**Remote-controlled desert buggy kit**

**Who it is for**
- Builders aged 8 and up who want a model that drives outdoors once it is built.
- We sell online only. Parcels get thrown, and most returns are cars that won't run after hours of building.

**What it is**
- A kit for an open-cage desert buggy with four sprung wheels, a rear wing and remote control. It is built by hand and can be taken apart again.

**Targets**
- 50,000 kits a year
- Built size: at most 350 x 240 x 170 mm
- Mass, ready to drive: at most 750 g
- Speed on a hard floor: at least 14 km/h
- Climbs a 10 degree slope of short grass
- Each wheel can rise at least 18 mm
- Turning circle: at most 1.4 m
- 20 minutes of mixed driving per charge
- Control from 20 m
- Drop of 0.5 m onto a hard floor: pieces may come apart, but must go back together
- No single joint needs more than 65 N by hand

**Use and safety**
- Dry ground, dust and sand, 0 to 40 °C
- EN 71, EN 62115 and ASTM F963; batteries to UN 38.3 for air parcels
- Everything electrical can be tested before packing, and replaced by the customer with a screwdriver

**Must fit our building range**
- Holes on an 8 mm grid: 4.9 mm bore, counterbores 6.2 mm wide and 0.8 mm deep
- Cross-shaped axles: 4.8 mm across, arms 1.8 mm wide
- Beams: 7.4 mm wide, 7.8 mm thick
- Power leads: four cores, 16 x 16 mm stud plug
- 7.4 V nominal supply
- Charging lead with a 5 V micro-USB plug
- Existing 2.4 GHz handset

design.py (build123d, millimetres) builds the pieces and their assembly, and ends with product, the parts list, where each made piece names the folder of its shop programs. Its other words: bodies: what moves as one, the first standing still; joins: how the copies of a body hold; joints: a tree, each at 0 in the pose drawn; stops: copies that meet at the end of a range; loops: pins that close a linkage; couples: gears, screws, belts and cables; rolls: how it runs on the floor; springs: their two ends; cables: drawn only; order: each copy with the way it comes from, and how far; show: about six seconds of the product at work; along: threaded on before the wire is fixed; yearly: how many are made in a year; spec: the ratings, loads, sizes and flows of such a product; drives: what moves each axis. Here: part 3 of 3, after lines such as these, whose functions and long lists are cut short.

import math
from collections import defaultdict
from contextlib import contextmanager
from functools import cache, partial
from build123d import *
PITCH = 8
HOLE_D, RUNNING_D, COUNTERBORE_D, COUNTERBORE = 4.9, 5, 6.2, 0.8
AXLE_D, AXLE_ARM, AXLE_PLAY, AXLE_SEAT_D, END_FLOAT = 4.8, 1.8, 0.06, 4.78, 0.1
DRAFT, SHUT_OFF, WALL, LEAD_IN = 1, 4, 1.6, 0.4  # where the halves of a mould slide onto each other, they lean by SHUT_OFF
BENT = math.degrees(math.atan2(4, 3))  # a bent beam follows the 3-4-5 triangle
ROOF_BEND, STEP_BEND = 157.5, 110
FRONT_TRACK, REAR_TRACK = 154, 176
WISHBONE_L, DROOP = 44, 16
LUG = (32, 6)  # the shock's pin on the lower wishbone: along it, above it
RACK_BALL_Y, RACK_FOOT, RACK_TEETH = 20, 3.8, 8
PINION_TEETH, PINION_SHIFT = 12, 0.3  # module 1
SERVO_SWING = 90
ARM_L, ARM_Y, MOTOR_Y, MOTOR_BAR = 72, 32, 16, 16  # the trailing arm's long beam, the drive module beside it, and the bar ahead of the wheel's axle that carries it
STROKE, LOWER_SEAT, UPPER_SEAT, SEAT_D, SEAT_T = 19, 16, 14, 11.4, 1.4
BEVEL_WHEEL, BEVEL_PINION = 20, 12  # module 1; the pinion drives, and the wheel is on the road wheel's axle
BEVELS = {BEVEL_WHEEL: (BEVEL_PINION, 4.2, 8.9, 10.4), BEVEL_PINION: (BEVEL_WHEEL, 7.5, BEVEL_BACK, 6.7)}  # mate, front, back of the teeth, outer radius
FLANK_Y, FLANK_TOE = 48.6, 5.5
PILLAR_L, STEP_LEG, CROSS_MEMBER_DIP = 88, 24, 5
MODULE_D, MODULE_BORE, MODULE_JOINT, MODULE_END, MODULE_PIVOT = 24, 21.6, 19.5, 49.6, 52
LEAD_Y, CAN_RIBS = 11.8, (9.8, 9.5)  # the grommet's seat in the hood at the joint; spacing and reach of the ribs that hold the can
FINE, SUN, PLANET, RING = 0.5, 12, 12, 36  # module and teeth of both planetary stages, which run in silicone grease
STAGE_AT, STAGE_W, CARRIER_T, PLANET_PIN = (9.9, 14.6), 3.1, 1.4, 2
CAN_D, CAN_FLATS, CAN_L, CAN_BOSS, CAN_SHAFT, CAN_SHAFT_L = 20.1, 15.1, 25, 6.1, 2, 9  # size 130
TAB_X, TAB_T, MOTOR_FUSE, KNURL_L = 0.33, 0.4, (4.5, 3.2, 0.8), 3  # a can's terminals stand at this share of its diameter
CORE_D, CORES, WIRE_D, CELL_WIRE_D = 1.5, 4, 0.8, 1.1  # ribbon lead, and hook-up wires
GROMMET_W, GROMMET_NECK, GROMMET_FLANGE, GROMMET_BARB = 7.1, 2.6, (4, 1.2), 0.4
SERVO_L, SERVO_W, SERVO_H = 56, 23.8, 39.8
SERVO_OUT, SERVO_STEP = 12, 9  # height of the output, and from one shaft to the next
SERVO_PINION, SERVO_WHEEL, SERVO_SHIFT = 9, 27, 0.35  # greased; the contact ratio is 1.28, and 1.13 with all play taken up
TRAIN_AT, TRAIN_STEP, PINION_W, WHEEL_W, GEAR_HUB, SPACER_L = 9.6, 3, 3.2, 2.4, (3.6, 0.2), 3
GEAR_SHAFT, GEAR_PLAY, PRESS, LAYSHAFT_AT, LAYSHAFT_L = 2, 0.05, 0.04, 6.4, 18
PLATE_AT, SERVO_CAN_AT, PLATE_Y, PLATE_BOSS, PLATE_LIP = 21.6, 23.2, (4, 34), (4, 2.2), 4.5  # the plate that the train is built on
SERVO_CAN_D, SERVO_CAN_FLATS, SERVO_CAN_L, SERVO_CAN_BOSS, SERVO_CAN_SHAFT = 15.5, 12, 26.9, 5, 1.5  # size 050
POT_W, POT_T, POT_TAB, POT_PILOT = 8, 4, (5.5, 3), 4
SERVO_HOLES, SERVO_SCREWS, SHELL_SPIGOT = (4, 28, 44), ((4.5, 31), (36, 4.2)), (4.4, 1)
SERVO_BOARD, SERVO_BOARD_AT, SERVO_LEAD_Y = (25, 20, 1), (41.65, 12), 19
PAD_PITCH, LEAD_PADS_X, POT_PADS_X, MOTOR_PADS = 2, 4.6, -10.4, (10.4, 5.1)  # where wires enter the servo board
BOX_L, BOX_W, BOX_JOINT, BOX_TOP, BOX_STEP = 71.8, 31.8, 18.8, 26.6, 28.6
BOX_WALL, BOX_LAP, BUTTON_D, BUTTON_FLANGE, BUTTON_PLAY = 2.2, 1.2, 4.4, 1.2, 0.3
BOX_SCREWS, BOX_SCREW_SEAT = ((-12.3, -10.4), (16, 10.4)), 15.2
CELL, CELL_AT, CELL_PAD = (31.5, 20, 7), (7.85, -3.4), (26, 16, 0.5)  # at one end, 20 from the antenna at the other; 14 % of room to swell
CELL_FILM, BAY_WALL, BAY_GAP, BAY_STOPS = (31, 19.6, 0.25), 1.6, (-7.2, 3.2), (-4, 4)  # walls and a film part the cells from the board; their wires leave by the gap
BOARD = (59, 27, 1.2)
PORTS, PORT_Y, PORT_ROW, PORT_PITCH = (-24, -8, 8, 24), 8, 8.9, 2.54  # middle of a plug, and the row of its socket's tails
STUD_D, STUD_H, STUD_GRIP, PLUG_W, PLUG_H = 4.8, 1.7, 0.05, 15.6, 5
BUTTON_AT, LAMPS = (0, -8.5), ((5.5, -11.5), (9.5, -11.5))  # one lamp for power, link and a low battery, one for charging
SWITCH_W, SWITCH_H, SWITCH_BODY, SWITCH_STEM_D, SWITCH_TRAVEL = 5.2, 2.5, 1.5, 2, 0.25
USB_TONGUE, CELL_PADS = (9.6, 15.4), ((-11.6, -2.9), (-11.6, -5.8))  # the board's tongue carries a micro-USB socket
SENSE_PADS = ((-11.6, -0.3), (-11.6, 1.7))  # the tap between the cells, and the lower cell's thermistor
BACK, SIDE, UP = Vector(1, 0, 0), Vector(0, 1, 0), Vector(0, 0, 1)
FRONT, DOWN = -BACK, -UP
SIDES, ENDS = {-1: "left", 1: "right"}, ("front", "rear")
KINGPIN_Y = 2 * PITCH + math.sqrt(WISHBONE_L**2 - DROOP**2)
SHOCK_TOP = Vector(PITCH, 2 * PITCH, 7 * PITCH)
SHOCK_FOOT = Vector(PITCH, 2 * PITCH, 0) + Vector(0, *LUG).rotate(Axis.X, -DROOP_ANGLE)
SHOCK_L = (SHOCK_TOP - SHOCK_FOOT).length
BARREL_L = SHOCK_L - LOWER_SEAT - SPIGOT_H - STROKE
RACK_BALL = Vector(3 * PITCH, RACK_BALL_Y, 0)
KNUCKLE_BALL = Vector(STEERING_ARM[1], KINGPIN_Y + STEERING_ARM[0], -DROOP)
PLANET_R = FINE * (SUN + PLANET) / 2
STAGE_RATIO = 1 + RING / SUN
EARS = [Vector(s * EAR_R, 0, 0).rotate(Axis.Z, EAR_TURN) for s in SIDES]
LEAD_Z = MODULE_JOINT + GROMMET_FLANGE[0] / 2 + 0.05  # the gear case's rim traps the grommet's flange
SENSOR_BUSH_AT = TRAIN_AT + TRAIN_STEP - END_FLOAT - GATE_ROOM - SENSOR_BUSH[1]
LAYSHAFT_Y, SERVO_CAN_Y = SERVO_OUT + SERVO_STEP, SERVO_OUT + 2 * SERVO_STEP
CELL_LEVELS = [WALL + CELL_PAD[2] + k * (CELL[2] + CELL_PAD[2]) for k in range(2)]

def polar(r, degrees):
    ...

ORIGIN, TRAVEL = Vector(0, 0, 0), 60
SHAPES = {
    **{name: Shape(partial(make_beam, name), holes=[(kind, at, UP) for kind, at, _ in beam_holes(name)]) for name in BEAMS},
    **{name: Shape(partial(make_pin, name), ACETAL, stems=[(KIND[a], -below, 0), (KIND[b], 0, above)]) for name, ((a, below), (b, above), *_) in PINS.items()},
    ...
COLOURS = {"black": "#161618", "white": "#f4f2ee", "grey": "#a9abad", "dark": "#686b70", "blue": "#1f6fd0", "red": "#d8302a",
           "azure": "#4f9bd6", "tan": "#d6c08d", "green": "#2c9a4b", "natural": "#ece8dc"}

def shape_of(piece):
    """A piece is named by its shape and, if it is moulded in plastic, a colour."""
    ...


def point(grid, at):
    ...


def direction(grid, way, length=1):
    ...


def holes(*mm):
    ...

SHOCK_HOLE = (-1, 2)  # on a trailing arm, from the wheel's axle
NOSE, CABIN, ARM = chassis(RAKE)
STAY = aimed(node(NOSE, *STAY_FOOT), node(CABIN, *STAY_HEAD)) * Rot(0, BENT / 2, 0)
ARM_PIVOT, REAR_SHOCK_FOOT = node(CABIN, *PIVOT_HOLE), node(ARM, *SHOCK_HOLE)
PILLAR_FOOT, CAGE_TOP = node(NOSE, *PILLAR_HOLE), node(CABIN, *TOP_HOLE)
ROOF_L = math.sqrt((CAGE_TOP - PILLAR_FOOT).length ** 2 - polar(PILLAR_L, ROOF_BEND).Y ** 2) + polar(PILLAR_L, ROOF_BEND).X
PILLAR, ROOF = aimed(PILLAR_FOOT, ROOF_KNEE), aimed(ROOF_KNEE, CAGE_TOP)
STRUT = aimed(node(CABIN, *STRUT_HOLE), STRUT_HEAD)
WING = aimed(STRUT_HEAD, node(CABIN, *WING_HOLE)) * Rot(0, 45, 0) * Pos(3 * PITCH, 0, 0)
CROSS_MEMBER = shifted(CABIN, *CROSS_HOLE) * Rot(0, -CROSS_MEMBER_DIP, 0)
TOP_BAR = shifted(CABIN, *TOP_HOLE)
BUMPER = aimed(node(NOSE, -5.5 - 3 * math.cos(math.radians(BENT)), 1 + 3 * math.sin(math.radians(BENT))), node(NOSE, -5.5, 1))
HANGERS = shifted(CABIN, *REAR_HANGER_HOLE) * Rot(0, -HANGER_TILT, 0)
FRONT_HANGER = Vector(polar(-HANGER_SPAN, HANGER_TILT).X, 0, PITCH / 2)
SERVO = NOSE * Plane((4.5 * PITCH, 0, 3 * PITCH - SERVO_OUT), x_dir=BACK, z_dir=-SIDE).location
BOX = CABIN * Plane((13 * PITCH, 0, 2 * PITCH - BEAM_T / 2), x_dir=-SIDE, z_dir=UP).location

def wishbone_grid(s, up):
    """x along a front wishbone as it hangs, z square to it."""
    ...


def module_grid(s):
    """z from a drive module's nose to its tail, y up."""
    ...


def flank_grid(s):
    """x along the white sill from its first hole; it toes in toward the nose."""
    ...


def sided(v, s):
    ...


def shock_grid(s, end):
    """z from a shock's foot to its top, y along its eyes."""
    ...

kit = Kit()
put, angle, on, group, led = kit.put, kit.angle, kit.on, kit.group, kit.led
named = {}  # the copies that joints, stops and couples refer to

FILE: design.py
def build_bulkheads():
    put("Beam 5 black", (-1, -2, 2), BACK, SIDE)
    for across in (-1, 0, 1):
        put("Pin 2 black", (-0.5, across, 2), BACK)
    put("Cross block 2 black", (0, 0, 3), SIDE, DOWN, BACK)
    for s in SIDES:
        put("Beam 3 black", (0, s, 0), BACK, UP)
        put("Pin 3 black", (-0.5, s, 0), BACK, way=FRONT)
        put("Pin 2 black", (-0.5, s, 1), FRONT)
    for up in (0, 1):
        put("Beam 5 black", (-1, -2, up), BACK, SIDE, FRONT)
    for up in (0, 2):
        put("Beam 5 black", (1, -2, up), BACK, SIDE)
    for across in (-1, 0, 1):
        put("Pin 2 black", (1.5, across, 2), BACK)
    put("Beam 2 black", (2, 0, 3), BACK, DOWN)  # bears the pinion's axle
    for s in SIDES:
        put("Cross block 2 black", (2, s, 3), SIDE, DOWN, BACK)
    put("Axle pin 2 blue", (1.5, 0, 0), BACK)  # the keel under the rack
    put("Axle joiner black", (2.5, 0, 0), BACK, DOWN)
    put("Axle 2 red", (3.5, 0, 0), BACK)
    put("End connector black", (5, 0, 0), SIDE, FRONT, BACK)
    with on(body="rack"), group("rack", BACK):
        named["rack"] = put("Rack black", (3, 0, 0), BACK, SIDE)
        for s in SIDES:
            named["rack ball", s] = put("Ball pin grey", (3, s * RACK_BALL_Y / PITCH, 1), DOWN)
            put("Half bush black", (3, s * RACK_BALL_Y / PITCH, 1.75), UP)
    named["pinion"] = put("Steering pinion black", (3, 0, 3), BACK, DOWN, body="servo output")
    put("Pin 3 blue", (5, -0.5, 0), SIDE, way=-SIDE)
    for s in SIDES:
        angle("Angle beam 2x4 black", (4, s, 0), UP, BACK, SIDE * s)


def build_tower():
    put("Axle 5 black", (0, 0, 3), SIDE)
    angle("Thin angle 2x4 black", (1, -0.75, 3), UP, FRONT, -SIDE)
    put("Axle 5 black", (1, 0, 3), SIDE)
    put("Bush black", (1, 0, 3), SIDE)
    for up, colour in ((4, "black"), (5, "blue"), (6, "blue")):
        put(f"Offset pin 2 {colour}", (1, -0.5, up), SIDE)
    put("Beam 1 black", (1, 0, 4), SIDE)
    put("Cross block 3 black", (1, 0, 7), BACK, DOWN, SIDE)
    angle("Thin angle 2x4 black", (1, 0.75, 3), UP, FRONT, SIDE)
    for s in SIDES:
        out = SIDE * s
        for back in (0, 1):
            put("Half bush black", (back, 1.25 * s, 3), out)
        put("Axle 2 red", (2, 1.5 * s, 3), out)
        put("Axle pin 2 blue", (4, 1.5 * s, 3), out)
        angle("Arch plate black", (0, 1.75 * s, 3), BACK, UP, out)
        for up in (4, 5):
            put("Offset pin 3 blue", (4, 2 * s, up), out)
        angle("Arch plate black", (0, 2.25 * s, 3), BACK, UP, out)
    put("Axle pin 3 blue", (0.5, 0, 7), BACK, way=FRONT)
    with group("front cap", FRONT):
        put("Cross block 2 black", (0, 0, 8), SIDE, DOWN)
        build_cap(0, "Bush black")
    with group("rear cap", BACK):
        put("Shock bridge black", (2, 0, 7), BACK, SIDE)
        build_cap(2, "Cross block 2 black")


def build_cap(back, filler):
    """Half the tower's cap: two red axles between two thin links."""
    put("Axle 2 red", (back, 0, 8), SIDE)
    put("Thin beam 2 black", (back, -0.75, 8), -SIDE, BACK)
    put("Axle 2 red", (back + 1, 0, 8), SIDE)
    put(filler, (back + 1, 0, 8), SIDE, DOWN)
    put("Thin beam 2 black", (back, 0.75, 8), SIDE, BACK)


def build_shock(s, end):
    name = f"{end} {SIDES[s]} shock"
    with on(shock_grid(s, end)), group(name, SIDE):
        named["rod", end, s] = rod = put("Shock rod azure", ORIGIN, UP, body=f"{name} rod")
        named["spring", end, s] = put("Spring", holes(0, 0, LOWER_SEAT), UP, body="frame")
        named["barrel", end, s] = barrel = put(f"{end.title()} shock barrel azure", holes(0, 0, SHOCK_L), UP, body=f"{name} barrel")
    kit.joins.append([rod, barrel, "snap"])


def build_wheel(s, end, at, body):
    with on(body=body), group(f"{end} {SIDES[s]} wheel", SIDE * s):
        rim = put("Rim black", at, SIDE * s)
        named["tyre", end, s] = tyre = put("Tyre", at, SIDE * s)
    kit.joins.append([tyre, rim, "snap"])  # the beads stretch over the flanges, and stay tight in their grooves


def build_front_corner(s):
    hand, out = SIDES[s], SIDE * s
    rear = SIDE * -s  # in a wishbone's grid
    with group(f"{hand} front corner", out):
        with on(wishbone_grid(s, 0), f"{hand} lower wishbone"):
            lower = put(f"Lower wishbone {hand} black", ORIGIN, UP)
            put("Smooth pin 2 grey", holes(LUG[0], 0, LUG[1]) + rear / 2, rear)
        build_shock(s, "front")
        with on(body=f"{hand} knuckle"), group(f"{hand} knuckle", UP):
            knuckle = put("Knuckle black", holes(0, s * KINGPIN_Y, PITCH - DROOP), UP * -s, out)
            put("Stop axle 4 dark", holes(0, s * (KINGPIN_Y - PITCH / 2), PITCH - DROOP), out, way=-out, body=f"front {hand} wheel")
            with on(body=f"{hand} ball pin"):
                ball = put("Ball pin grey", holes(sided(KNUCKLE_BALL, s)) + UP, DOWN)
                put("Half bush black", holes(sided(KNUCKLE_BALL, s)) + UP * 1.75, UP)
        with on(wishbone_grid(s, 2), f"{hand} upper wishbone"):
            upper = put("Upper wishbone black", ORIGIN, UP * -s, way=UP)
            kit.steps[-1] = {"put": [upper], "path": [direction(kit.grid, UP, 6), direction(NOSE, FRONT, TRAVEL)]}
    with on(wishbone_grid(s, 0), f"{hand} lower wishbone"):
        put("Axle 4 black", holes(rear * 3), -rear)  # its end stays clear of the track rod
    put("Axle 5 black", (-0.5, 2 * s, 2), FRONT)
    along = sided(KNUCKLE_BALL - RACK_BALL, s).normalized()
    flat = (UP - along * along.Z).normalized()
    rod = put("Track rod black", holes(sided(RACK_BALL, s)), flat, along, -flat, f"{hand} track rod")
    put("Stud axle 2 blue", (0.5, 2 * s, 7), BACK, way=FRONT)
    kit.joins += [[knuckle, lower, "snap"], [knuckle, upper, "snap"], [ball, rod, "snap"], [named["rack ball", s], rod, "snap"]]


def build_bumper_hinge():
    put("Offset pin 2.5 black", (-1.5, 0, 0), FRONT)
    put("Thin beam 3 black", (-1.75, -1, 0), FRONT, SIDE)
    with group("bumper hinge", FRONT):
        put("Cross block 2 black", (-2.5, 0, 1), SIDE, DOWN)
        put("Axle 7 black", (-2.5, 0, 1), SIDE)
        for s in SIDES:
            put("Bush black", (-2.5, s, 1), SIDE * s)
            put("Cross block 2 black", (-2.5, 2 * s, 2), FRONT, DOWN, SIDE * s)


def build_bumper():
    angle("Bent beam 4x4 black", (-2.5, -3, 1), FRONT, UP, -SIDE)
    with on(BUMPER), group("bumper bar", SIDE):
        put("Straight connector black", ORIGIN, BACK, SIDE)
        for s in SIDES:
            put("Axle 4 black", (0, 2.5 * s, 0), SIDE * s)
            for across in (1.75, 2.25):
                put("Half bush black", (0, across * s, 0), SIDE * s)
    angle("Bent beam 4x4 black", (-2.5, 3, 1), FRONT, UP, SIDE)
    with on(BUMPER):
        for s in SIDES:
            put("Straight connector black", (0, 5 * s, 0), BACK, SIDE, SIDE * s)


def build_servo():
    down = -SIDE
    stage = lambda k, y: holes(TRAIN_AT + k * TRAIN_STEP, y, 0)
    with on(SERVO), group("servo", BACK):
        put("Servo shell left dark", ORIGIN, UP)
        with group("servo train", DOWN):
            plate = put("Gear plate natural", holes(PLATE_AT, 0, 0), BACK, DOWN)
            layshaft = put("Gear shaft", holes(LAYSHAFT_AT, LAYSHAFT_Y, 0), BACK, down, FRONT)
            pot = put("Potentiometer", holes(SERVO_CAN_AT, SERVO_OUT, 0), BACK, down)
            pot_shaft = put("Potentiometer shaft", holes(SERVO_CAN_AT, SERVO_OUT, 0), BACK, down, body="servo output", with_last=True)
            named["servo can"] = put("Servo motor", holes(SERVO_CAN_AT, SERVO_CAN_Y, 0), FRONT, UP, BACK)
            named["servo rotor"] = put("Servo motor shaft", holes(SERVO_CAN_AT, SERVO_CAN_Y, 0), FRONT, UP, body="servo rotor", with_last=True)
            named["servo gear", 4] = put("Servo pinion natural", stage(3, SERVO_CAN_Y) - BACK * 0.01, BACK, down, FRONT, "servo rotor")
            put("Gear spacer natural", holes(PLATE_AT - END_FLOAT, SERVO_OUT, 0), FRONT)
            for k, piece, y in ((3, "Compound gear natural", LAYSHAFT_Y), (2, "Compound gear natural", SERVO_OUT), (1, "Steel compound gear", LAYSHAFT_Y)):
                named["servo gear", k] = put(piece, stage(k - 1, y), BACK, down, FRONT, f"servo gear {k}")
            with on(body="servo output"), group("servo output gear", FRONT):
                named["servo gear", 0] = put("Servo output gear", holes(0, SERVO_OUT, 0), BACK, down)
                bush = put("Sensor bush natural", holes(SENSOR_BUSH_AT, SERVO_OUT, 0), BACK, down)
        put("Servo board", holes(SERVO_BOARD_AT[0], SERVO_BOARD_AT[1] - SERVO_BOARD[2] / 2, 0), SIDE, BACK, DOWN)
        put("Lead grommet", holes(SERVO_L - WALL - 2 * END_FLOAT, SERVO_LEAD_Y, 0), FRONT, UP, DOWN)
        put("Servo shell right dark", ORIGIN, UP, way=DOWN)
        for x, y in SERVO_SCREWS:
            put("Screw", holes(x, y, -2), DOWN)
        put("Axle 4 black", holes(-PITCH, SERVO_OUT, 0), FRONT, down, body="servo output")
        put("Bush grey", holes(-PITCH / 2, SERVO_OUT, 0), FRONT, down, body="servo output")
    kit.joins += [[named["servo rotor"], named["servo gear", 4], "press"], [pot_shaft, bush, "press"], [bush, named["servo gear", 0], "press"],
                  *([part, plate, "press"] for part in (pot, layshaft, named["servo can"]))]
    for s in SIDES:
        for back, up in ((4, 0), (4, 2), (5, 2), (8, 2)):
            put("Pin 2 black", (back, 1.5 * s, up), SIDE * s)
        angle("Angle beam 3x5 black", (4, 2 * s, 2), BACK, DOWN, SIDE * s)


def build_steering_wheel():
    put("Axle pin 2 blue", (3.5, 0, 7), BACK)
    put("Axle joiner black", (4.5, 0, 7), BACK)
    put("Axle 2 black", (5.5, 0, 7), BACK)
    put("Roof elbow black", (7, 0, 7), SIDE, FRONT, BACK)
    with on(NOSE * Pos(7 * PITCH, 0, 7 * PITCH) * Rot(0, ROOF_BEND - 180, 0)):
        put("Axle 2 black", (1.5, 0, 0), BACK)
        put("Half bush black", (1.75, 0, 0), BACK)
        put("Steering wheel black", (2.85, 0, 0), BACK)


def build_floor():
    """The seat and the floor behind it hang on two stays from the servo; the floor bears the trailing arms' axle in its middle"""
    with on(STAY):
        for s in SIDES:
            put("Axle pin 2 blue", (0, 1.5 * s, 0), SIDE * s)
        angle("Bent beam 4x4 black", (0, -2, 0), BACK, UP, -SIDE)
    with group("seat", SIDE):
        put("Beam 7 black", (10, 0, -1), SIDE, UP)
        for up in (-1, 2, 5):
            put("Pin 3 blue", (10, -0.5, up), SIDE, way=-SIDE)
        angle("Angle beam 2x4 black", (10, -1, -1), BACK, UP, -SIDE)
        put("Pin 3 blue", (12, -0.5, -1), SIDE)
        put("Rail 4 black", (11, 0, -1), SIDE, BACK)
        angle("Angle beam 2x4 black", (10, 1, -1), BACK, UP, SIDE)
        for s in SIDES:
            put("Beam 4 grey", (10, s, 1), SIDE * s, UP)
            put("Beam 1 black", (10, s, 5), SIDE * s)
        for back in (13, 14):
            put("Axle 11 black", (back, 0, -1), SIDE)
        with on(STAY * Pos(3 * PITCH, 0, 0) * Rot(0, -BENT, 0)):
            put("Axle 5 black", (3, 0, 0), SIDE)
    with on(STAY):
        angle("Bent beam 4x4 black", (0, 2, 0), BACK, UP, SIDE)
    for s in SIDES:
        out = SIDE * s
        put("Pin 3 black", (10, 1.5 * s, 1), out)
        for up in (3, 4):
            put("Pin 2 black", (10, 1.5 * s, up), out)
        put("Beam 4 black", (10, 2 * s, 1), out, FRONT)
        put("Beam 4 black", (10, 2 * s, 2), out, UP)
        for back, up in ((8, 1), (10, 2)):
            put("Pin 2 black", (back, 2.5 * s, up), out)
        angle("Angle beam 2x4 dark", (10, 3 * s, 1), FRONT, UP, out)
        put("Pin 3 blue", (11, 1.5 * s, -1), out)
        put("Beam 3 black", (11, 2 * s, -1), out, BACK)
        put("Pin 2 black", (12, 2.5 * s, -1), out)


def build_side_frame(s):
    out = SIDE * s
    with group(f"{SIDES[s]} side rail", out):
        put("Beam 2 black", (4, 2 * s, -1), out, UP)
        for up, beam in ((-1, "Beam 13 black"), (0, "Beam 5 black")):
            put("Pin 2 black", (4, 2.5 * s, up), out)
            put(beam, (0, 3 * s, up), out, BACK)
        with on(HANGERS * Pos(FRONT_HANGER)):  # the front hanger's axle
            put("Axle 3 black", (0, 3.5 * s, 0), out)
            for way in SIDES:
                put("Half bush black", (0, (3 + 0.75 * way) * s, 0), out * way)
    with on(NOSE):
        put("Beam 1 black", (4, 3 * s, 5), out)
    for back, up in ((0, -1), (2, 0)):
        put("Pin 2 black", (back, 3.5 * s, up), out)
    angle("Angle beam 2x4 black", (0, 4 * s, 0), BACK, DOWN, out)
    for back in (8, 9):
        put("Pin 3 blue", (back, 3.5 * s, -1), out)
    angle("Angle beam 3x5 black", (12, 4 * s, -1), FRONT, UP, out)
    for across in (3, 4):
        put("Bush black", (13, across * s, -1), out)
    with on(HANGERS):
        put("Axle pin 3 red", (0, 4.5 * s, 0), out)
    for up in (-1, 0, 1):
        put("Pin 2 black", (12, 4.5 * s, up), out)


def build_box():
    board_top = BOX_JOINT + BOARD[2]
    with on(BOX), group("control box", FRONT):
        base = put("Box base dark", ORIGIN, UP)
        stack = [put(piece, holes(*CELL_AT, z - below), UP) for z in CELL_LEVELS for piece, below in (("Cell pad", CELL_PAD[2]), ("Cell", 0))]
        with group("receiver", UP):
            board = put("Receiver board", holes(0, 0, BOX_JOINT), UP)
            parts = [put("Port socket", holes(x, PORT_ROW, board_top), UP) for x in PORTS] + [put("Power switch", holes(*BUTTON_AT, board_top), UP)]
            named["switch"] = [parts[-1], put("Power switch stem", holes(*BUTTON_AT, board_top + SWITCH_H), UP, body="power button", with_last=True)]
            film = put("Cell film", holes(*CELL_AT, BOX_JOINT - CELL_FILM[2]), UP, way=DOWN)
        named["button"] = put("Power button green", holes(*BUTTON_AT, board_top + SWITCH_H), UP, body="power button")
        named["lid"] = put("Box lid dark", ORIGIN, UP)
        for x, y in BOX_SCREWS:
            put("Screw", holes(x, y, BOX_SCREW_SEAT), DOWN)
    kit.joins += [[upper, lower, "glue"] for lower, upper in (*zip([base, *stack], stack), (board, film))]
    kit.joins += [[part, board, "solder"] for part in parts]

def build_post(s):
    """The bracket that holds one end of the control box, with a rear post on it: a beam inside, two connectors and an axle outside."""
    hand, out = SIDES[s], SIDE * s
    with group(f"{hand} post", out):
        angle("Angle beam 3x5 black", (12, 5 * s, 2), BACK, DOWN, out)
        for back in (12, 14, 16):
            put("Pin 2 black", (back, 4.5 * s, 2), -out)
        angle("Angle beam 3x3 black", (16, 4 * s, 4), BACK, DOWN, -out)
        for back, up in ((16, 3), (16, 4), (17, 4), (18, 4)):
            put("Pin 2 black", (back, 3.5 * s, up), -out)
        angle("Angle beam 2x7 black", (16, 3 * s, 9), DOWN, BACK, -out)
        angle("Angle beam 2x3 black", (18, 3 * s, 4), UP, FRONT, -out)
        for up in (5, 8):
            put("Pin 2 black", (16, 3.5 * s, up), out)
        with group(f"{hand} outer post", out):
            put("Axle 2 black", (16, 4 * s, 6.5), UP)
            for way in SIDES:
                put("End connector black", (16, 4 * s, 6.5 + 1.5 * way), out, DOWN * way, UP * way)
        for up in (6, 7):
            put("Pin 2 black", (16, 2.5 * s, up), -out)
        with on(CROSS_MEMBER):
            put("End connector black", (0, 2 * s, 0), -out, FRONT)
        with on(STRUT):
            put("Beam 2 black", (0, 2 * s, 0), -out, BACK)
    with on(ROOF), group(f"{hand} cage arch", out):
        put("Roof elbow black", (0, 4 * s, 0), SIDE, BACK)
        put("Axle 6 black", holes(ROOF_L / 2, 4 * s * PITCH, 0), BACK)
        put("End connector black", holes(ROOF_L, 4 * s * PITCH, 0), SIDE, FRONT, BACK)
        with on(PILLAR):
            put("Axle 10 grey", holes(PILLAR_L / 2, 4 * s * PITCH, 0), FRONT)
            put("End connector black", (0, 4 * s, 0), SIDE, BACK, FRONT)


def build_plugs():
    with on(BOX):
        for x in PORTS[:0:-1]:
            kit.joins.append([put("Lead plug", holes(x, PORT_Y, BOX_STEP), UP), named["lid"], "press"])
            led(UP * 2 * STUD_H, -SIDE * 2 * PITCH, UP * TRAVEL + FRONT * x)


def build_cross_member():
    """Two beams, flat side up, on the posts' inner connectors."""
    with on(CROSS_MEMBER):
        with group("cross member", FRONT):
            put("Beam 9 black", (-2, -4, 0), BACK, SIDE)
            for s in SIDES:
                put("Axle pin 2 blue", (-1.5, 2 * s, 0), BACK)
                put("Pin 2 black", (-2.5, 3 * s, 0), FRONT)
            put("Beam 9 black", (-3, -4, 0), FRONT, SIDE)
        led(FRONT * (PITCH + 0.5), SIDE * 2 * TRAVEL)


def build_module(s):
    hand = SIDES[s]
    with on(module_grid(s)), group(f"{hand} drive module", UP):
        put("Gear case grey", ORIGIN, UP)
        named["output", s] = put("Output carrier red", ORIGIN, UP, body=f"{hand} output")
        named["ring", s] = put("Ring gear natural", holes(0, 0, STAGE_AT[0] - 0.1), UP)
        for stage, z in enumerate(STAGE_AT):
            for k in range(3):
                named["planet", s, stage, k] = put("Planet gear natural", (polar(PLANET_R, 120 * k) + UP * z) / PITCH, UP, polar(1, 180 / PLANET),
                                                   body=f"{hand} planet {3 * stage + k + 1}")
            if not stage:
                named["carrier", s] = put("Planet carrier natural", ORIGIN, UP, body=f"{hand} carrier")
        with group(f"{hand} motor", UP):
            named["can", s] = put("Drive motor", holes(0, 0, MODULE_JOINT), DOWN)
            named["rotor", s] = put("Drive motor shaft", holes(0, 0, MODULE_JOINT), DOWN, body=f"{hand} rotor", with_last=True)
            capacitor = put("Capacitor", holes(0, 0, MODULE_JOINT + CAN_L + 2), UP)
            fuse = put("Motor fuse", holes(TAB_X * CAN_D + TAB_T / 2, 1.3, MODULE_JOINT + CAN_L + 1.7), BACK, SIDE)
            put("Motor plate dark", holes(0, 0, MODULE_JOINT - WALL), UP, way=DOWN)
            named["sun", s] = put("Sun gear natural", holes(0, 0, STAGE_AT[1] + 0.1), UP, way=DOWN, body=f"{hand} rotor")
        put("Lead grommet", holes(0, LEAD_Y, LEAD_Z), -SIDE, BACK, SIDE)  # its wires lie along the can, and are soldered now, in the open
        put("Motor case dark", ORIGIN, UP)
        for ear in EARS:
            put("Screw", holes(ear + UP * (MODULE_JOINT + 2.5)), UP)
    kit.joins += [[named["rotor", s], named["sun", s], "press"], *([part, named["can", s], "solder"] for part in (capacitor, fuse))]


def build_trailing_arm(s):
    """A long beam from the pivot, and a stack of short ones on red and blue axles that bears the wheel's axle and the shock."""
    hand, out = SIDES[s], SIDE * s
    put("Beam 11 black", holes(-ARM_L, s * ARM_Y, 0), out, BACK)
    for back in (-1, 1):
        put("Pin 3 black", (back, 4.5 * s, 0), out)
        put("Beam 1 black", (back, 5 * s, 0), out)
    with group(f"{hand} hub stack", out):
        put("Link 3 black", (-2, 4 * s, 1), out, BACK)
        put("Axle 7 red", (-2, 4 * s, 1), out)
        put("Axle 3 blue", (-1, 5.5 * s, 1), out)
        put("Axle 4 black", (0, 5.5 * s, 1), out)
        put("Cross block 3 black", (-2, 5 * s, 1), out, FRONT)
        put("Bush black", (-1, 5 * s, 1), out)
        put("Link 3 black", (0, 5 * s, -1), out, UP)
    with group(f"{hand} shock bracket", out):
        angle("Angle beam 3x3 black", (-1, 6 * s, 0), BACK, UP, out)
        put("Smooth pin 2 grey", (SHOCK_HOLE[0], 5.5 * s, SHOCK_HOLE[1]), -out)
        build_shock(s, "rear")
    for back, colour in ((-2, "black"), (0, "red")):
        put(f"Bush {colour}", (back, 6 * s, 1), out)
    put("Thin beam 2 black", (-2, 6.75 * s, 1), out, BACK)
    put("Link 3 black", (0, 7 * s, -1), out, UP)
    front, back = Vector(-4, 5 * s, 0), Vector(-1, 8 * s, 0)
    along = (back - front).normalized()
    put("Pin 2 black", front + UP / 2, DOWN)
    with group(f"{hand} diagonal", DOWN):
        put("Axle 3 dark", (front + back) / 2, along)
        put("Bush dark", (front + back) / 2, along)
        for at, way in ((front, along), (back, -along)):
            put("End connector dark", at, UP, way, -way)
    put("Pin 2 black", back + DOWN / 2, DOWN)
    put("Cross block 2 dark", (0, 8 * s, -1), out, FRONT, DOWN)
    put("Axle 4 black", (0, 6.5 * s, -1), out)


def build_rear_corner(s):
    hand, out, wheel = SIDES[s], SIDE * s, f"rear {SIDES[s]} wheel"
    with on(ARM, f"{hand} trailing arm"), group(f"{hand} rear corner", out):
        build_trailing_arm(s)
        for across in (3, 2, 1):  # the outer blocks carry the drive module, the middle one bears its pinion
            put("Cross block 2 black", (-2, across * s, 1), -out, DOWN)
        for across in (1, 3):
            put("Pin 2 black", (-2.5, across * s, 0), FRONT)
        build_module(s)
        with on(body=wheel):
            with group(f"{hand} rear axle", -out, 2 * TRAVEL):
                put("Stop axle 9.5 black", holes(0, s * (MOTOR_Y + BEVELS[BEVEL_WHEEL][1] - COUNTERBORE - END_FLOAT), 0), out)
                named["bevel wheel", s] = put("Bevel wheel tan", (0, 2 * s, 0), out, travel=2 * TRAVEL)
            for across in (8, 9):
                put("Bush black", (0, across * s, 0), out)
        with on(body=f"{hand} output"):
            named["bevel pinion", s] = put("Bevel pinion tan", (0, 2 * s, 0), FRONT, way=-out)
            put("Axle 3 grey", (-2, 2 * s, 0), BACK)


def build_wing():
    """It hangs in two black tees, whose heads stand as humps behind the cage's top bar."""
    with on(WING):
        for s in SIDES:
            put("Axle pin 2 black", (-1, 3.5 * s, 2), SIDE * s)
            put("Axle pin 3 red", (-3, 2.5 * s, 0), SIDE * s)
            put("Bush black", (-3, 3 * s, 0), SIDE * s)
        with group("wing", BACK):
            put("Wing centre white", (2.5, 0, 0), UP)
            for s in SIDES:
                out = SIDE * s
                for back in (1, 3, 4):
                    put("Pin 3 blue", (back, 1.5 * s, 0), out)
                put("Pin 2 black", (2, 1.5 * s, 0), out)
                put("Beam 6 white", (-1, 2 * s, 0), out, BACK)
                for back in (-1, 0):
                    put("Pin 2.5 black", (back, 2.5 * s, 0), out)
                put("Beam 1 black", (-1, 3 * s, 0), out)
                angle("Angle beam 2x3 white", (0, 3 * s, 0), BACK, UP, out)
                put(f"Wing tip {SIDES[s]} white", (5.5, 2.5 * s, 0), UP, SIDE, out)
                for across in (4, 7):
                    put("Pin 2 black", (5.5, across * s, 0), BACK)
            put("Beam 15 white", (6, -7, 0), BACK, SIDE)
        for s in SIDES:
            angle("Thin tee 3x4 black", (-3, 3.75 * s, 0), BACK, UP, SIDE * s)
            for back, up in ((-1, 2), (-3, 0)):
                put("Half bush black", (back, 4.25 * s, up), SIDE * s)
    with on(TOP_BAR):
        put("Straight connector white", ORIGIN, FRONT, SIDE, UP)
        for s in SIDES:
            put("Bush white", (0, 2 * s, 0), SIDE * s, way=UP)


def build_roof_bar():
    with on(ROOF), group("roof bar", SIDE):
        put("Straight connector black", ORIGIN, UP, SIDE)
        for end in SIDES:
            put("Axle 2 red", (0, 1.5 * end, 0), SIDE * end)
            put("Axle joiner grey", (0, 2.5 * end, 0), SIDE * end)
            put("Axle pin 2 blue", (0, 3.5 * end, 0), SIDE * -end, way=SIDE * end)


def build_flank(s):
    hand, out = SIDES[s], SIDE * s
    # The front hanger lies inside the sill: a block on the side rail, and a short link to the sill
    on_sill = Vector(-PITCH, s * FLANK_Y) + polar(-4 * PITCH, s * FLANK_TOE)
    ahead = on_sill.X - FRONT_HANGER.X + PITCH
    link = Vector(-ahead, -s * math.sqrt(PITCH**2 - ahead**2)) / PITCH
    eye = holes(on_sill) + link
    with on(HANGERS):
        put("Cross block 3 black", holes(out * FLANK_Y), out, FRONT)
        put("Cross block 2 black", eye + BACK + UP / 2, out, FRONT)
        put("Axle pin 2 blue", eye + UP, UP, link)
        led(UP * 1.5 * PITCH, out * TRAVEL)
        put("Half bush black", eye + UP * 1.25, UP, link)
        led(UP * 1.5 * PITCH, out * TRAVEL)
    with on(flank_grid(s)):
        put("Pin 2 black", (8, 0, -0.5), UP)
        with group(f"{hand} flank", UP):
            put("Beam 12 white", ORIGIN, UP)
            put("Pin 1.5 black", (2, 0, 0.5), UP)
            for back in (3, 5, 7, 9):
                put("Offset pin 2.5 black", (back, 0, 0.5), UP)
            with on(HANGERS):
                put("Axle pin 2 black", holes(on_sill) + UP * 1.5, UP, link)
                put("Thin beam 2 white", holes(on_sill) + UP * 1.75, UP, link)
            for back, length in ((0, 4), (5, 3)):
                put(f"Thin beam {length} white", (back, 0, 0.75), UP)
            put(f"Side panel {hand} white", (10.5, 0, 1), out, BACK * -s, UP)
            for up in (1.5, 2.5):
                put("Pin 2 black", (10.5, 0, up), BACK)
            put(f"Rear panel {hand} white", (10.5, 0, 1), out, BACK * -s, BACK)
        led(UP * 1.25 * PITCH, out * TRAVEL)
        ends = {1: Vector(1, 0, -1), -1: Vector(11, 0, -1)}
        for at in ends.values():
            put("Pin 2 black", at + UP / 2, DOWN)
        legs = {way: BACK * -way * math.cos(math.radians(STEP_BEND)) + out * math.sin(math.radians(STEP_BEND)) for way in ends}
        knees = {way: at + legs[way] * STEP_LEG / PITCH for way, at in ends.items()}
        with group(f"{hand} step", DOWN):
            put("Axle 7 black", (knees[1] + knees[-1]) / 2, BACK)
            for way, at in ends.items():
                put("Step elbow black", knees[way], UP * -way * s, BACK * way, BACK * -way)
                put("Axle 2 black", (at + knees[way]) / 2, -legs[way])
                put("End connector black", at, UP, legs[way], -legs[way])


with on(NOSE):
    build_bulkheads()
    build_tower()
    build_bumper_hinge()
    for s in SIDES:
        build_front_corner(s)
    build_bumper()
    build_servo()
    build_steering_wheel()
with on(CABIN):
    build_floor()
    for s in SIDES:
        build_side_frame(s)
    build_post(-1)
    build_box()
    build_roof_bar()
    build_post(1)
    build_wing()
    for s in SIDES:
        build_rear_corner(s)
        with on(TOP_BAR):
            put("Stop axle 5 black", (0, 5.5 * s, 0), SIDE * -s, way=SIDE * s)
        put("Rail 7 black", (8, 5 * s, -1), SIDE * s, BACK)
    build_plugs()
    build_cross_member()
    for s in SIDES:
        build_flank(s)
for s, hand in SIDES.items():
    with on(NOSE):
        build_wheel(s, "front", holes(0, s * FRONT_TRACK / 2, PITCH - DROOP), f"front {hand} wheel")
    with on(ARM):
        build_wheel(s, "rear", holes(0, s * REAR_TRACK / 2, 0), f"rear {hand} wheel")


def copies(piece):
    shape = SHAPES[shape_of(piece)].make()
    return [place * shape for place in kit.places[piece]]


def piece_entry(piece):
    shape = SHAPES[shape_of(piece)]
    colour = COLOURS.get(piece.rpartition(" ")[2])
    folder = {} if "bought" in shape.entry else {"folder": shape_of(piece).lower().replace(" ", "_").replace(".", "_")}
    return {**folder, "material": shape.material, "finish": f"{colour} plastic", **shape.entry}


if __name__ == "__main__":
    assembly = Compound(children=[
        *copies("Angle beam 2x3 black"),  # Angle beam 2x3 black
        *copies("Angle beam 2x3 white"),  # Angle beam 2x3 white
        *copies("Angle beam 2x4 black"),  # Angle beam 2x4 black
        *copies("Angle beam 2x4 dark"),  # Angle beam 2x4 dark
        *copies("Angle beam 2x7 black"),  # Angle beam 2x7 black
        *copies("Angle beam 3x3 black"),  # Angle beam 3x3 black
        *copies("Angle beam 3x5 black"),  # Angle beam 3x5 black
        *copies("Arch plate black"),  # Arch plate black
        *copies("Axle joiner black"),  # Axle joiner black
        *copies("Axle joiner grey"),  # Axle joiner grey
        *copies("Axle pin 2 black"),  # Axle pin 2 black
        *copies("Axle pin 2 blue"),  # Axle pin 2 blue
        *copies("Axle pin 3 blue"),  # Axle pin 3 blue
        *copies("Axle pin 3 red"),  # Axle pin 3 red
        *copies("Axle 2 black"),  # Axle 2 black
        *copies("Axle 2 red"),  # Axle 2 red
        *copies("Axle 3 black"),  # Axle 3 black
        *copies("Axle 3 blue"),  # Axle 3 blue
        *copies("Axle 3 dark"),  # Axle 3 dark
        *copies("Axle 3 grey"),  # Axle 3 grey
        *copies("Axle 4 black"),  # Axle 4 black
        *copies("Axle 5 black"),  # Axle 5 black
        *copies("Axle 6 black"),  # Axle 6 black
        *copies("Axle 7 black"),  # Axle 7 black
        *copies("Axle 7 red"),  # Axle 7 red
        *copies("Axle 10 grey"),  # Axle 10 grey
        *copies("Axle 11 black"),  # Axle 11 black
        *copies("Ball pin grey"),  # Ball pin grey
        *copies("Beam 1 black"),  # Beam 1 black
        *copies("Beam 2 black"),  # Beam 2 black
        *copies("Beam 3 black"),  # Beam 3 black
        *copies("Beam 4 black"),  # Beam 4 black
        *copies("Beam 4 grey"),  # Beam 4 grey
        *copies("Beam 5 black"),  # Beam 5 black
        *copies("Beam 6 white"),  # Beam 6 white
        *copies("Beam 7 black"),  # Beam 7 black
        *copies("Beam 9 black"),  # Beam 9 black
        *copies("Beam 11 black"),  # Beam 11 black
        *copies("Beam 12 white"),  # Beam 12 white
        *copies("Beam 13 black"),  # Beam 13 black
        *copies("Beam 15 white"),  # Beam 15 white
        *copies("Bent beam 4x4 black"),  # Bent beam 4x4 black
        *copies("Bevel pinion tan"),  # Bevel pinion tan
        *copies("Bevel wheel tan"),  # Bevel wheel tan
        *copies("Box base dark"),  # Box base dark
        *copies("Box lid dark"),  # Box lid dark
        *copies("Bush black"),  # Bush black
        *copies("Bush dark"),  # Bush dark
        *copies("Bush grey"),  # Bush grey
        *copies("Bush red"),  # Bush red
        *copies("Bush white"),  # Bush white
        *copies("Capacitor"),  # Capacitor
        *copies("Cell"),  # Cell
        *copies("Cell film"),  # Cell film
        *copies("Cell pad"),  # Cell pad
        *copies("Compound gear natural"),  # Compound gear natural
        *copies("Cross block 2 black"),  # Cross block 2 black
        *copies("Cross block 2 dark"),  # Cross block 2 dark
        *copies("Cross block 3 black"),  # Cross block 3 black
        *copies("Drive motor"),  # Drive motor
        *copies("Drive motor shaft"),  # Drive motor shaft
        *copies("End connector black"),  # End connector black
        *copies("End connector dark"),  # End connector dark
        *copies("Front shock barrel azure"),  # Front shock barrel azure
        *copies("Gear case grey"),  # Gear case grey
        *copies("Gear plate natural"),  # Gear plate natural
        *copies("Gear shaft"),  # Gear shaft
        *copies("Gear spacer natural"),  # Gear spacer natural
        *copies("Half bush black"),  # Half bush black
        *copies("Knuckle black"),  # Knuckle black
        *copies("Lead grommet"),  # Lead grommet
        *copies("Lead plug"),  # Lead plug
        *copies("Link 3 black"),  # Link 3 black
        *copies("Lower wishbone left black"),  # Lower wishbone left black
        *copies("Lower wishbone right black"),  # Lower wishbone right black
        *copies("Motor case dark"),  # Motor case dark
        *copies("Motor fuse"),  # Motor fuse
        *copies("Motor plate dark"),  # Motor plate dark
        *copies("Offset pin 2 black"),  # Offset pin 2 black
        *copies("Offset pin 2 blue"),  # Offset pin 2 blue
        *copies("Offset pin 2.5 black"),  # Offset pin 2.5 black
        *copies("Offset pin 3 blue"),  # Offset pin 3 blue
        *copies("Output carrier red"),  # Output carrier red
        *copies("Pin 1.5 black"),  # Pin 1.5 black
        *copies("Pin 2 black"),  # Pin 2 black
        *copies("Pin 2.5 black"),  # Pin 2.5 black
        *copies("Pin 3 black"),  # Pin 3 black
        *copies("Pin 3 blue"),  # Pin 3 blue
        *copies("Planet carrier natural"),  # Planet carrier natural
        *copies("Planet gear natural"),  # Planet gear natural
        *copies("Port socket"),  # Port socket
        *copies("Potentiometer"),  # Potentiometer
        *copies("Potentiometer shaft"),  # Potentiometer shaft
        *copies("Power button green"),  # Power button green
        *copies("Power switch"),  # Power switch
        *copies("Power switch stem"),  # Power switch stem
        *copies("Rack black"),  # Rack black
        *copies("Rail 4 black"),  # Rail 4 black
        *copies("Rail 7 black"),  # Rail 7 black
        *copies("Rear panel left white"),  # Rear panel left white
        *copies("Rear panel right white"),  # Rear panel right white
        *copies("Rear shock barrel azure"),  # Rear shock barrel azure
        *copies("Receiver board"),  # Receiver board
        *copies("Rim black"),  # Rim black
        *copies("Ring gear natural"),  # Ring gear natural
        *copies("Roof elbow black"),  # Roof elbow black
        *copies("Screw"),  # Screw
        *copies("Sensor bush natural"),  # Sensor bush natural
        *copies("Servo board"),  # Servo board
        *copies("Servo motor"),  # Servo motor
        *copies("Servo motor shaft"),  # Servo motor shaft
        *copies("Servo output gear"),  # Servo output gear
        *copies("Servo pinion natural"),  # Servo pinion natural
        *copies("Servo shell left dark"),  # Servo shell left dark
        *copies("Servo shell right dark"),  # Servo shell right dark
        *copies("Shock bridge black"),  # Shock bridge black
        *copies("Shock rod azure"),  # Shock rod azure
        *copies("Side panel left white"),  # Side panel left white
        *copies("Side panel right white"),  # Side panel right white
        *copies("Smooth pin 2 grey"),  # Smooth pin 2 grey
        *copies("Spring"),  # Spring
        *copies("Steel compound gear"),  # Steel compound gear
        *copies("Steering pinion black"),  # Steering pinion black
        *copies("Steering wheel black"),  # Steering wheel black
        *copies("Step elbow black"),  # Step elbow black
        *copies("Stop axle 4 dark"),  # Stop axle 4 dark
        *copies("Stop axle 5 black"),  # Stop axle 5 black
        *copies("Stop axle 9.5 black"),  # Stop axle 9.5 black
        *copies("Straight connector black"),  # Straight connector black
        *copies("Straight connector white"),  # Straight connector white
        *copies("Stud axle 2 blue"),  # Stud axle 2 blue
        *copies("Sun gear natural"),  # Sun gear natural
        *copies("Thin angle 2x4 black"),  # Thin angle 2x4 black
        *copies("Thin beam 2 black"),  # Thin beam 2 black
        *copies("Thin beam 2 white"),  # Thin beam 2 white
        *copies("Thin beam 3 black"),  # Thin beam 3 black
        *copies("Thin beam 3 white"),  # Thin beam 3 white
        *copies("Thin beam 4 white"),  # Thin beam 4 white
        *copies("Thin tee 3x4 black"),  # Thin tee 3x4 black
        *copies("Track rod black"),  # Track rod black
        *copies("Tyre"),  # Tyre
        *copies("Upper wishbone black"),  # Upper wishbone black
        *copies("Wing centre white"),  # Wing centre white
        *copies("Wing tip left white"),  # Wing tip left white
        *copies("Wing tip right white"),  # Wing tip right white
    ])


# ======== How it moves ========

def bump_angle(pivot, foot, top):
    """How far an arm swings about its pivot until its shock is shut."""
    a, b = (foot - pivot).length, (top - pivot).length
    spread = lambda shock: math.degrees(math.acos((a * a + b * b - shock**2) / (2 * a * b)))
    return round(spread(SHOCK_L) - spread(SHOCK_L - STROKE), 2)


FRONT_BUMP = bump_angle(Vector(PITCH, 2 * PITCH, 0), SHOCK_FOOT, SHOCK_TOP)
REAR_BUMP = bump_angle(ARM_PIVOT, REAR_SHOCK_FOOT, CAGE_TOP)
RACK_RATE = math.pi * PINION_TEETH / 360
joints, loops, couples, stops, springs, drives = [], [], [], [], [], []


def joint(kind, body, base, grid, at, axis, **more):
    """A joint is named after the body that it moves."""
    joints.append({"name": body, "type": kind, "on": base, "moves": body, "at": point(grid, at), "axis": direction(grid, axis), **more})


def loop(a, b, grid, at, axis, ends=(0,)):
    """A pin that closes a loop; behind a ball joint, both ends of its bore are needed to keep it square."""
    loops.extend({"between": [a, b], "at": point(grid, Vector(at) + axis * end), "axis": direction(grid, axis)} for end in ends)


def couple(follower, driver, ratio, *between, **more):
    couples.append({"follows": follower, "drive": driver, "ratio": ratio, "between": list(between), **more})


def hang_shock(s, end, arm):
    grid, name = shock_grid(s, end), f"{end} {SIDES[s]} shock"
    rod, barrel, pair = f"{name} rod", f"{name} barrel", [named["rod", end, s], named["barrel", end, s]]
    joint("hinge", rod, arm, grid, ORIGIN, SIDE)
    joint("slide", barrel, rod, grid, UP * (SHOCK_L - BARREL_L), DOWN, range=[0, STROKE])
    loop(barrel, "frame", grid, UP * SHOCK_L, SIDE)
    stops.extend({"joint": barrel, "at": at, "between": pair} for at in (0, STROKE))
    springs.append({"copy": named["spring", end, s], "from": [rod, point(grid, UP * LOWER_SEAT)], "to": [barrel, point(grid, UP * (SHOCK_L - UPPER_SEAT))]})


# The button only rests on the switch's stem, which stays down when the button rises through its play
joint("slide", "power button", "frame", BOX, (*BUTTON_AT, BOX_TOP), DOWN, range=[-BUTTON_PLAY, SWITCH_TRAVEL], holds_by=named["switch"])
stops += [{"joint": "power button", "at": -BUTTON_PLAY, "between": [named["button"], named["lid"]]}, {"joint": "power button", "at": SWITCH_TRAVEL, "between": named["switch"]}]

servo_train = ["servo output", "servo gear 1", "servo gear 2", "servo gear 3", "servo rotor"]
for k, body in enumerate(servo_train):
    joint("hinge", body, "frame", SERVO, (TRAIN_AT + k * TRAIN_STEP, SERVO_OUT + (0, 1, 0, 1, 2)[k] * SERVO_STEP, 0), BACK, **({} if k else {"range": [-SERVO_SWING, SERVO_SWING]}))
    if k:
        couple(body, servo_train[k - 1], -SERVO_WHEEL / SERVO_PINION, named["servo gear", k], named["servo gear", k - 1])
joint("slide", "rack", "frame", NOSE, (3 * PITCH, 0, PITCH), SIDE, range=[-RACK_RATE * SERVO_SWING, RACK_RATE * SERVO_SWING])
couple("rack", "servo output", RACK_RATE, named["rack"], named["pinion"])
# 5 mN m and 7000 rpm through 81 : 1, at 65 %, less what fuse, diode and bridge drop
drives.append({"joint": "servo output", "by": [named["servo can"], named["servo rotor"]], "rated": 0.09, "peak": 0.24, "speed": 400})

for s, hand in SIDES.items():
    lower, upper, knuckle, track_rod, arm = (f"{hand} {link}" for link in ("lower wishbone", "upper wishbone", "knuckle", "track rod", "trailing arm"))
    joint("hinge", lower, "frame", NOSE, (0, s * 2 * PITCH, 0), BACK * s, range=[0, FRONT_BUMP], holds_by="load")
    joint("ball", knuckle, lower, NOSE, (0, s * KINGPIN_Y, -DROOP), UP)
    joint("ball", upper, knuckle, NOSE, (0, s * KINGPIN_Y, 2 * PITCH - DROOP), UP)
    loop(upper, "frame", NOSE, (0, s * 2 * PITCH, 2 * PITCH), BACK, (-3, 3))
    joint("ball", track_rod, "rack", NOSE, sided(RACK_BALL, s), sided(KNUCKLE_BALL - RACK_BALL, s))
    joint("ball", f"{hand} ball pin", track_rod, NOSE, sided(KNUCKLE_BALL, s), UP)
    loop(f"{hand} ball pin", knuckle, NOSE, sided(KNUCKLE_BALL, s) + UP * PITCH, UP, (-3, 3))
    joint("hinge", f"front {hand} wheel", knuckle, NOSE, (0, s * (KINGPIN_Y + PITCH / 2), PITCH - DROOP), -SIDE)
    hang_shock(s, "front", lower)

    wheel, output, carrier, rotor = f"rear {hand} wheel", f"{hand} output", f"{hand} carrier", f"{hand} rotor"
    joint("hinge", arm, "frame", ARM, (-ARM_L, s * ARM_Y, 0), -SIDE, range=[0, REAR_BUMP], holds_by="load")
    hang_shock(s, "rear", arm)
    joint("hinge", wheel, arm, ARM, (0, s * ARM_Y, 0), -SIDE)
    for body, z in ((output, 1), (carrier, STAGE_AT[0] + 1), (rotor, MODULE_JOINT)):
        joint("hinge", body, arm, module_grid(s), UP * z, UP)
    couple(output, wheel, s * BEVEL_WHEEL / BEVEL_PINION, named["bevel pinion", s], named["bevel wheel", s])
    for stage, (holder, sun, sun_copy) in enumerate(((output, carrier, named["carrier", s]), (carrier, rotor, named["sun", s]))):
        couple(sun, holder, STAGE_RATIO, sun_copy, named["planet", s, stage, 0], planet=True)
        for k in range(3):
            planet = f"{hand} planet {3 * stage + k + 1}"
            joint("hinge", planet, holder, module_grid(s), polar(PLANET_R, 120 * k) + UP * (STAGE_AT[stage] + 1.5), UP)
            couple(planet, holder, -RING / PLANET, named["planet", s, stage, k], named["ring", s], planet=True)
    # 2.07 mN m an ampere through 16 : 1 and 20 : 12, at 77 %, less 0.25 A of idle current. Rated at 1.2 A, which the motor's fuse holds when warm:
    # both wheels then pull 2 N, 30 % of the car's weight. Peak at the bridge's limit of 2.5 A. The speed is 16.5 km/h on a hard floor.
    drives.append({"joint": wheel, "by": [named["can", s], named["rotor", s]], "rated": 0.04, "peak": 0.095, "speed": 6450})


# ======== Wiring ========

cables = []
LEAD_END, CAN_TOP = LEAD_Y - GROMMET_FLANGE[1], CAN_FLATS / 2 + WIRE_D


def wire(d, finish, *stations):
    """stations: (body, grid, place, heading)"""
    cables.append({"d": d, "finish": f"{finish} rubber", "through": [[body, point(grid, Vector(at)), direction(grid, Vector(way))] for body, grid, at, way in stations]})


def ribbon(*stations):
    """Four cores side by side; each station ends with the way across the ribbon, whose length is the cores' spacing."""
    for k in range(CORES):
        run = []
        for body, grid, at, way, across in stations:
            way, across = Vector(way).normalized(), Vector(across)
            square = (across - way * across.dot(way)).normalized() * max(across.length, CORE_D)
            run.append((body, grid, Vector(at) + square * (k - (CORES - 1) / 2), way))
        wire(CORE_D, "black", *run)


def from_port(x):
    return "frame", BOX, (x, PORT_Y - PLUG_W / 2, BOX_STEP + PLUG_H / 2), -SIDE, FRONT


def in_cabin(*stations):
    return [("frame", CABIN, *station) for station in stations]


def to_module(s):
    """Over the pivot, with slack for the arm's swing, and down into the hood. Both modules are wired alike: a port's first output feeds the red wire."""
    arch = (((50, 12), (-1, 0)), ((39, 12), (-1, 0.1)), ((30, 17.9), (-1, 1)), ((26.5, 19.4), (-1, 0)), ((LEAD_Z, LEAD_Y + 2.6), (0, -1)), ((LEAD_Z, LEAD_END), (0, -1)))
    return [(f"{SIDES[s]} trailing arm", module_grid(s), (0, y, z), (0, rise, run), FRONT) for (z, y), (run, rise) in arch]


BOARD_TOP = SERVO_BOARD_AT[1] + SERVO_BOARD[2] / 2
ribbon(from_port(PORTS[3]),
       *in_cabin(((97, -31.5, 43), -SIDE, FRONT), ((97, -39, 36), DOWN, FRONT), ((89, -38.5, 29), (-1, 0.25, -0.1), (-0.1, 0, 1)), ((77, -32.5, 25), (-0.8, 0.2, -0.55), (-0.3, 0.7, 0.65)),
                 ((60, -32, 6), (-0.3, 0, -0.95), SIDE), ((67, -30.5, 0), (1, 0.3, 0), (-0.3, 0.95, 0)), ((92, -22, 2), (1, 0.3, 0.1), SIDE)),
       *to_module(-1))
# The servo's lead makes half a turn on its way down, which brings the port's plus to the pad beside the board's fuse
ribbon(from_port(PORTS[2]),
       *in_cabin(((93, -14, 43.2), (-0.55, -0.8, 0), (-0.8, 0.55, 0)), ((84, -25.5, 41.5), (-0.8, -0.55, -0.15), (-0.4, 0.7, 0.55)), ((70, -26, 37), (-0.85, 0.4, -0.3), (-0.35, 0, 0.95)),
                 ((60, -15, 28), (-0.2, 0.65, -0.7), (-0.95, -0.3, 0)), ((65, -3, 10), (0.3, 0.3, -0.9), (-0.4, -0.8, -0.4)), ((68, 0, -4), DOWN, -SIDE)),
       ("frame", SERVO, (SERVO_L + 0.8, SERVO_LEAD_Y, 0), FRONT, UP), ("frame", SERVO, (SERVO_L - 3, SERVO_LEAD_Y, 0), FRONT, UP),
       ("frame", SERVO, (SERVO_BOARD_AT[0] + LEAD_PADS_X, BOARD_TOP, 0), -SIDE, UP * PAD_PITCH))
ribbon(from_port(PORTS[1]),
       *in_cabin(((93, 8, 43.2), FRONT, SIDE), ((86, 8, 36.2), DOWN, SIDE), ((86, 8, 10), DOWN, SIDE), ((94, 10, 2), (1, 0.35, 0), SIDE)),
       *to_module(1))
for way, colour in ((-1, "black"), (1, "red")):
    for s, hand in SIDES.items():
        arm, grid, tab = f"{hand} trailing arm", module_grid(s), MODULE_JOINT + CAN_L + 2
        end = (TAB_X * CAN_D + TAB_T / 2, 3, tab) if way > 0 else (TAB_T / 2 - TAB_X * CAN_D, 0.8, tab + 0.7)  # the red wire goes to the fuse
        wire(WIRE_D, colour, (arm, grid, (way * CORE_D / 2, LEAD_END, LEAD_Z), -SIDE), (arm, grid, (way, CAN_TOP, LEAD_Z + 2.4), UP), (arm, grid, (way * 2, CAN_TOP - 0.3, tab - 3.5), UP),
             (arm, grid, (way * 2.4, 5.4, tab - 0.7), -SIDE), (arm, grid, (way * 4.2, 3.4, tab - 0.7), (way, -0.3, 0)), (arm, grid, end, (way, -0.4, 0.4)))
    pad = Vector(SERVO_BOARD_AT[0] + MOTOR_PADS[0], BOARD_TOP, way * MOTOR_PADS[1])
    wire(WIRE_D, colour, ("frame", SERVO, pad, SIDE), ("frame", SERVO, (SERVO_CAN_AT + SERVO_CAN_L + 2.5, SERVO_CAN_Y - 1, pad.Z), SIDE))
for k in (-1, 0, 1):
    wire(WIRE_D, "white", ("frame", SERVO, (SERVO_CAN_AT + POT_TAB[1], SERVO_OUT + POT_TAB[0], k * PAD_PITCH), SIDE),
         ("frame", SERVO, ((SERVO_CAN_AT + POT_TAB[1] + SERVO_BOARD_AT[0] + POT_PADS_X) / 2, SERVO_OUT + POT_TAB[0] + 2.6, k * PAD_PITCH), BACK),
         ("frame", SERVO, (SERVO_BOARD_AT[0] + POT_PADS_X, SERVO_OUT + POT_TAB[0], k * PAD_PITCH), -SIDE),
         ("frame", SERVO, (SERVO_BOARD_AT[0] + POT_PADS_X, BOARD_TOP, k * PAD_PITCH), -SIDE))
CELL_END, CELL_MIDDLES, LINK_Y = CELL_AT[0] - CELL[0] / 2, [z + CELL[2] / 2 for z in CELL_LEVELS[::-1]], (CELL_PADS[0][1] + SENSE_PADS[0][1]) / 2
for pads, d, colours in ((CELL_PADS, CELL_WIRE_D, ("red", "black")), (SENSE_PADS, WIRE_D, ("blue", "white"))):
    for (x, y), z, colour in zip(pads, CELL_MIDDLES, colours):
        wire(d, colour, ("frame", BOX, (CELL_END, y, z), FRONT), ("frame", BOX, (x, y, z + CELL_END - x), UP), ("frame", BOX, (x, y, BOX_JOINT), UP))
wire(CELL_WIRE_D, "blue", ("frame", BOX, (CELL_END, LINK_Y, CELL_MIDDLES[0]), FRONT),
     ("frame", BOX, (CELL_END - CELL[2] / 2, LINK_Y, sum(CELL_MIDDLES) / 2), DOWN), ("frame", BOX, (CELL_END, LINK_Y, CELL_MIDDLES[1]), BACK))


def scene(seconds, roll, steer=0, front=(0, 0), rear=(0, 0)):
    arms = {f"{hand} {arm}": bump for arm, pair in (("lower wishbone", front), ("trailing arm", rear)) for hand, bump in zip(SIDES.values(), pair)}
    return {"move": {"roll": roll, "servo output": steer, **arms}, "seconds": seconds}


product = {
    "name": "Desert buggy",
    "yearly": 50000,
    "pieces": {piece: piece_entry(piece) for piece in kit.places},
    "bodies": dict(kit.bodies),
    "joins": kit.joins + kit.plugged(),
    "joints": joints,
    "loops": loops,
    "couples": couples,
    "stops": stops,
    "springs": springs,
    "drives": drives,
    "rolls": {"along": [-1, 0, 0], "wheels": [[f"{end} {hand} wheel", named["tyre", end, s]] for end in ENDS for s, hand in SIDES.items()]},
    # Rails: two cells in series give 7.4 V and 6 A at most, and their protection boards cut off at 7 A. The resettable fuse F1
    # (size 2920, 6 A hold, 12 A trip, 16 V) backs these up against a short circuit. The regulator (3.3 V, 0.1 A) and the charger
    # hang on the fuse; the main switch Q9, 12 A, feeds the bridges and the ports' supply cores. The controller measures that rail:
    # the green lamp blinks under 6.8 V, and the main switch opens under 6.4 V.
    # Micro-USB, 5 V: a boost charger fills and balances the cells with 0.2 A, reads the lower one's thermistor and lights the red lamp
    # until they are full. The controller senses the 5 V, and keeps the main switch open meanwhile.
    # Left drive motor: the receiver's bridge U7 (4 A, limited to 2.5 A in starting, stalling and reversing), port J5, the first ribbon,
    # then two wires to one tab and to the fuse on the other. Right drive motor: bridge U5, port J3, the third ribbon. Port J2 is spare.
    # Servo: supply and command from port J4 by the second ribbon; its board's U2, 1.8 A, drives the motor, 0.7 A at stall;
    # three wires bring the potentiometer to its controller, which stops pushing after 2 s without movement; a 0.25 A resettable fuse backs that up.
    # All three motors together take 5.7 A at most. With no command, or a lost signal, the bridges short their motors and so brake the car.
    # The power button opens the main switch. There are no mechanical brakes or encoders.
    "cables": cables,
    "order": kit.order,
    "show": [scene(1.2, 150, front=(2, 2)), scene(0.9, 220, SERVO_SWING, front=(8, 3)), scene(1.2, 310, -SERVO_SWING, front=(3, 8)),
             scene(0.9, 380, SERVO_SWING, front=(35, 2), rear=(0, 15)), scene(0.9, 450, -SERVO_SWING, front=(2, 35), rear=(15, 0)), scene(0.9, 520)],
    "spec": {"size": [317.5, 215, 150], "grams": 640, "volts": 7.4},
}
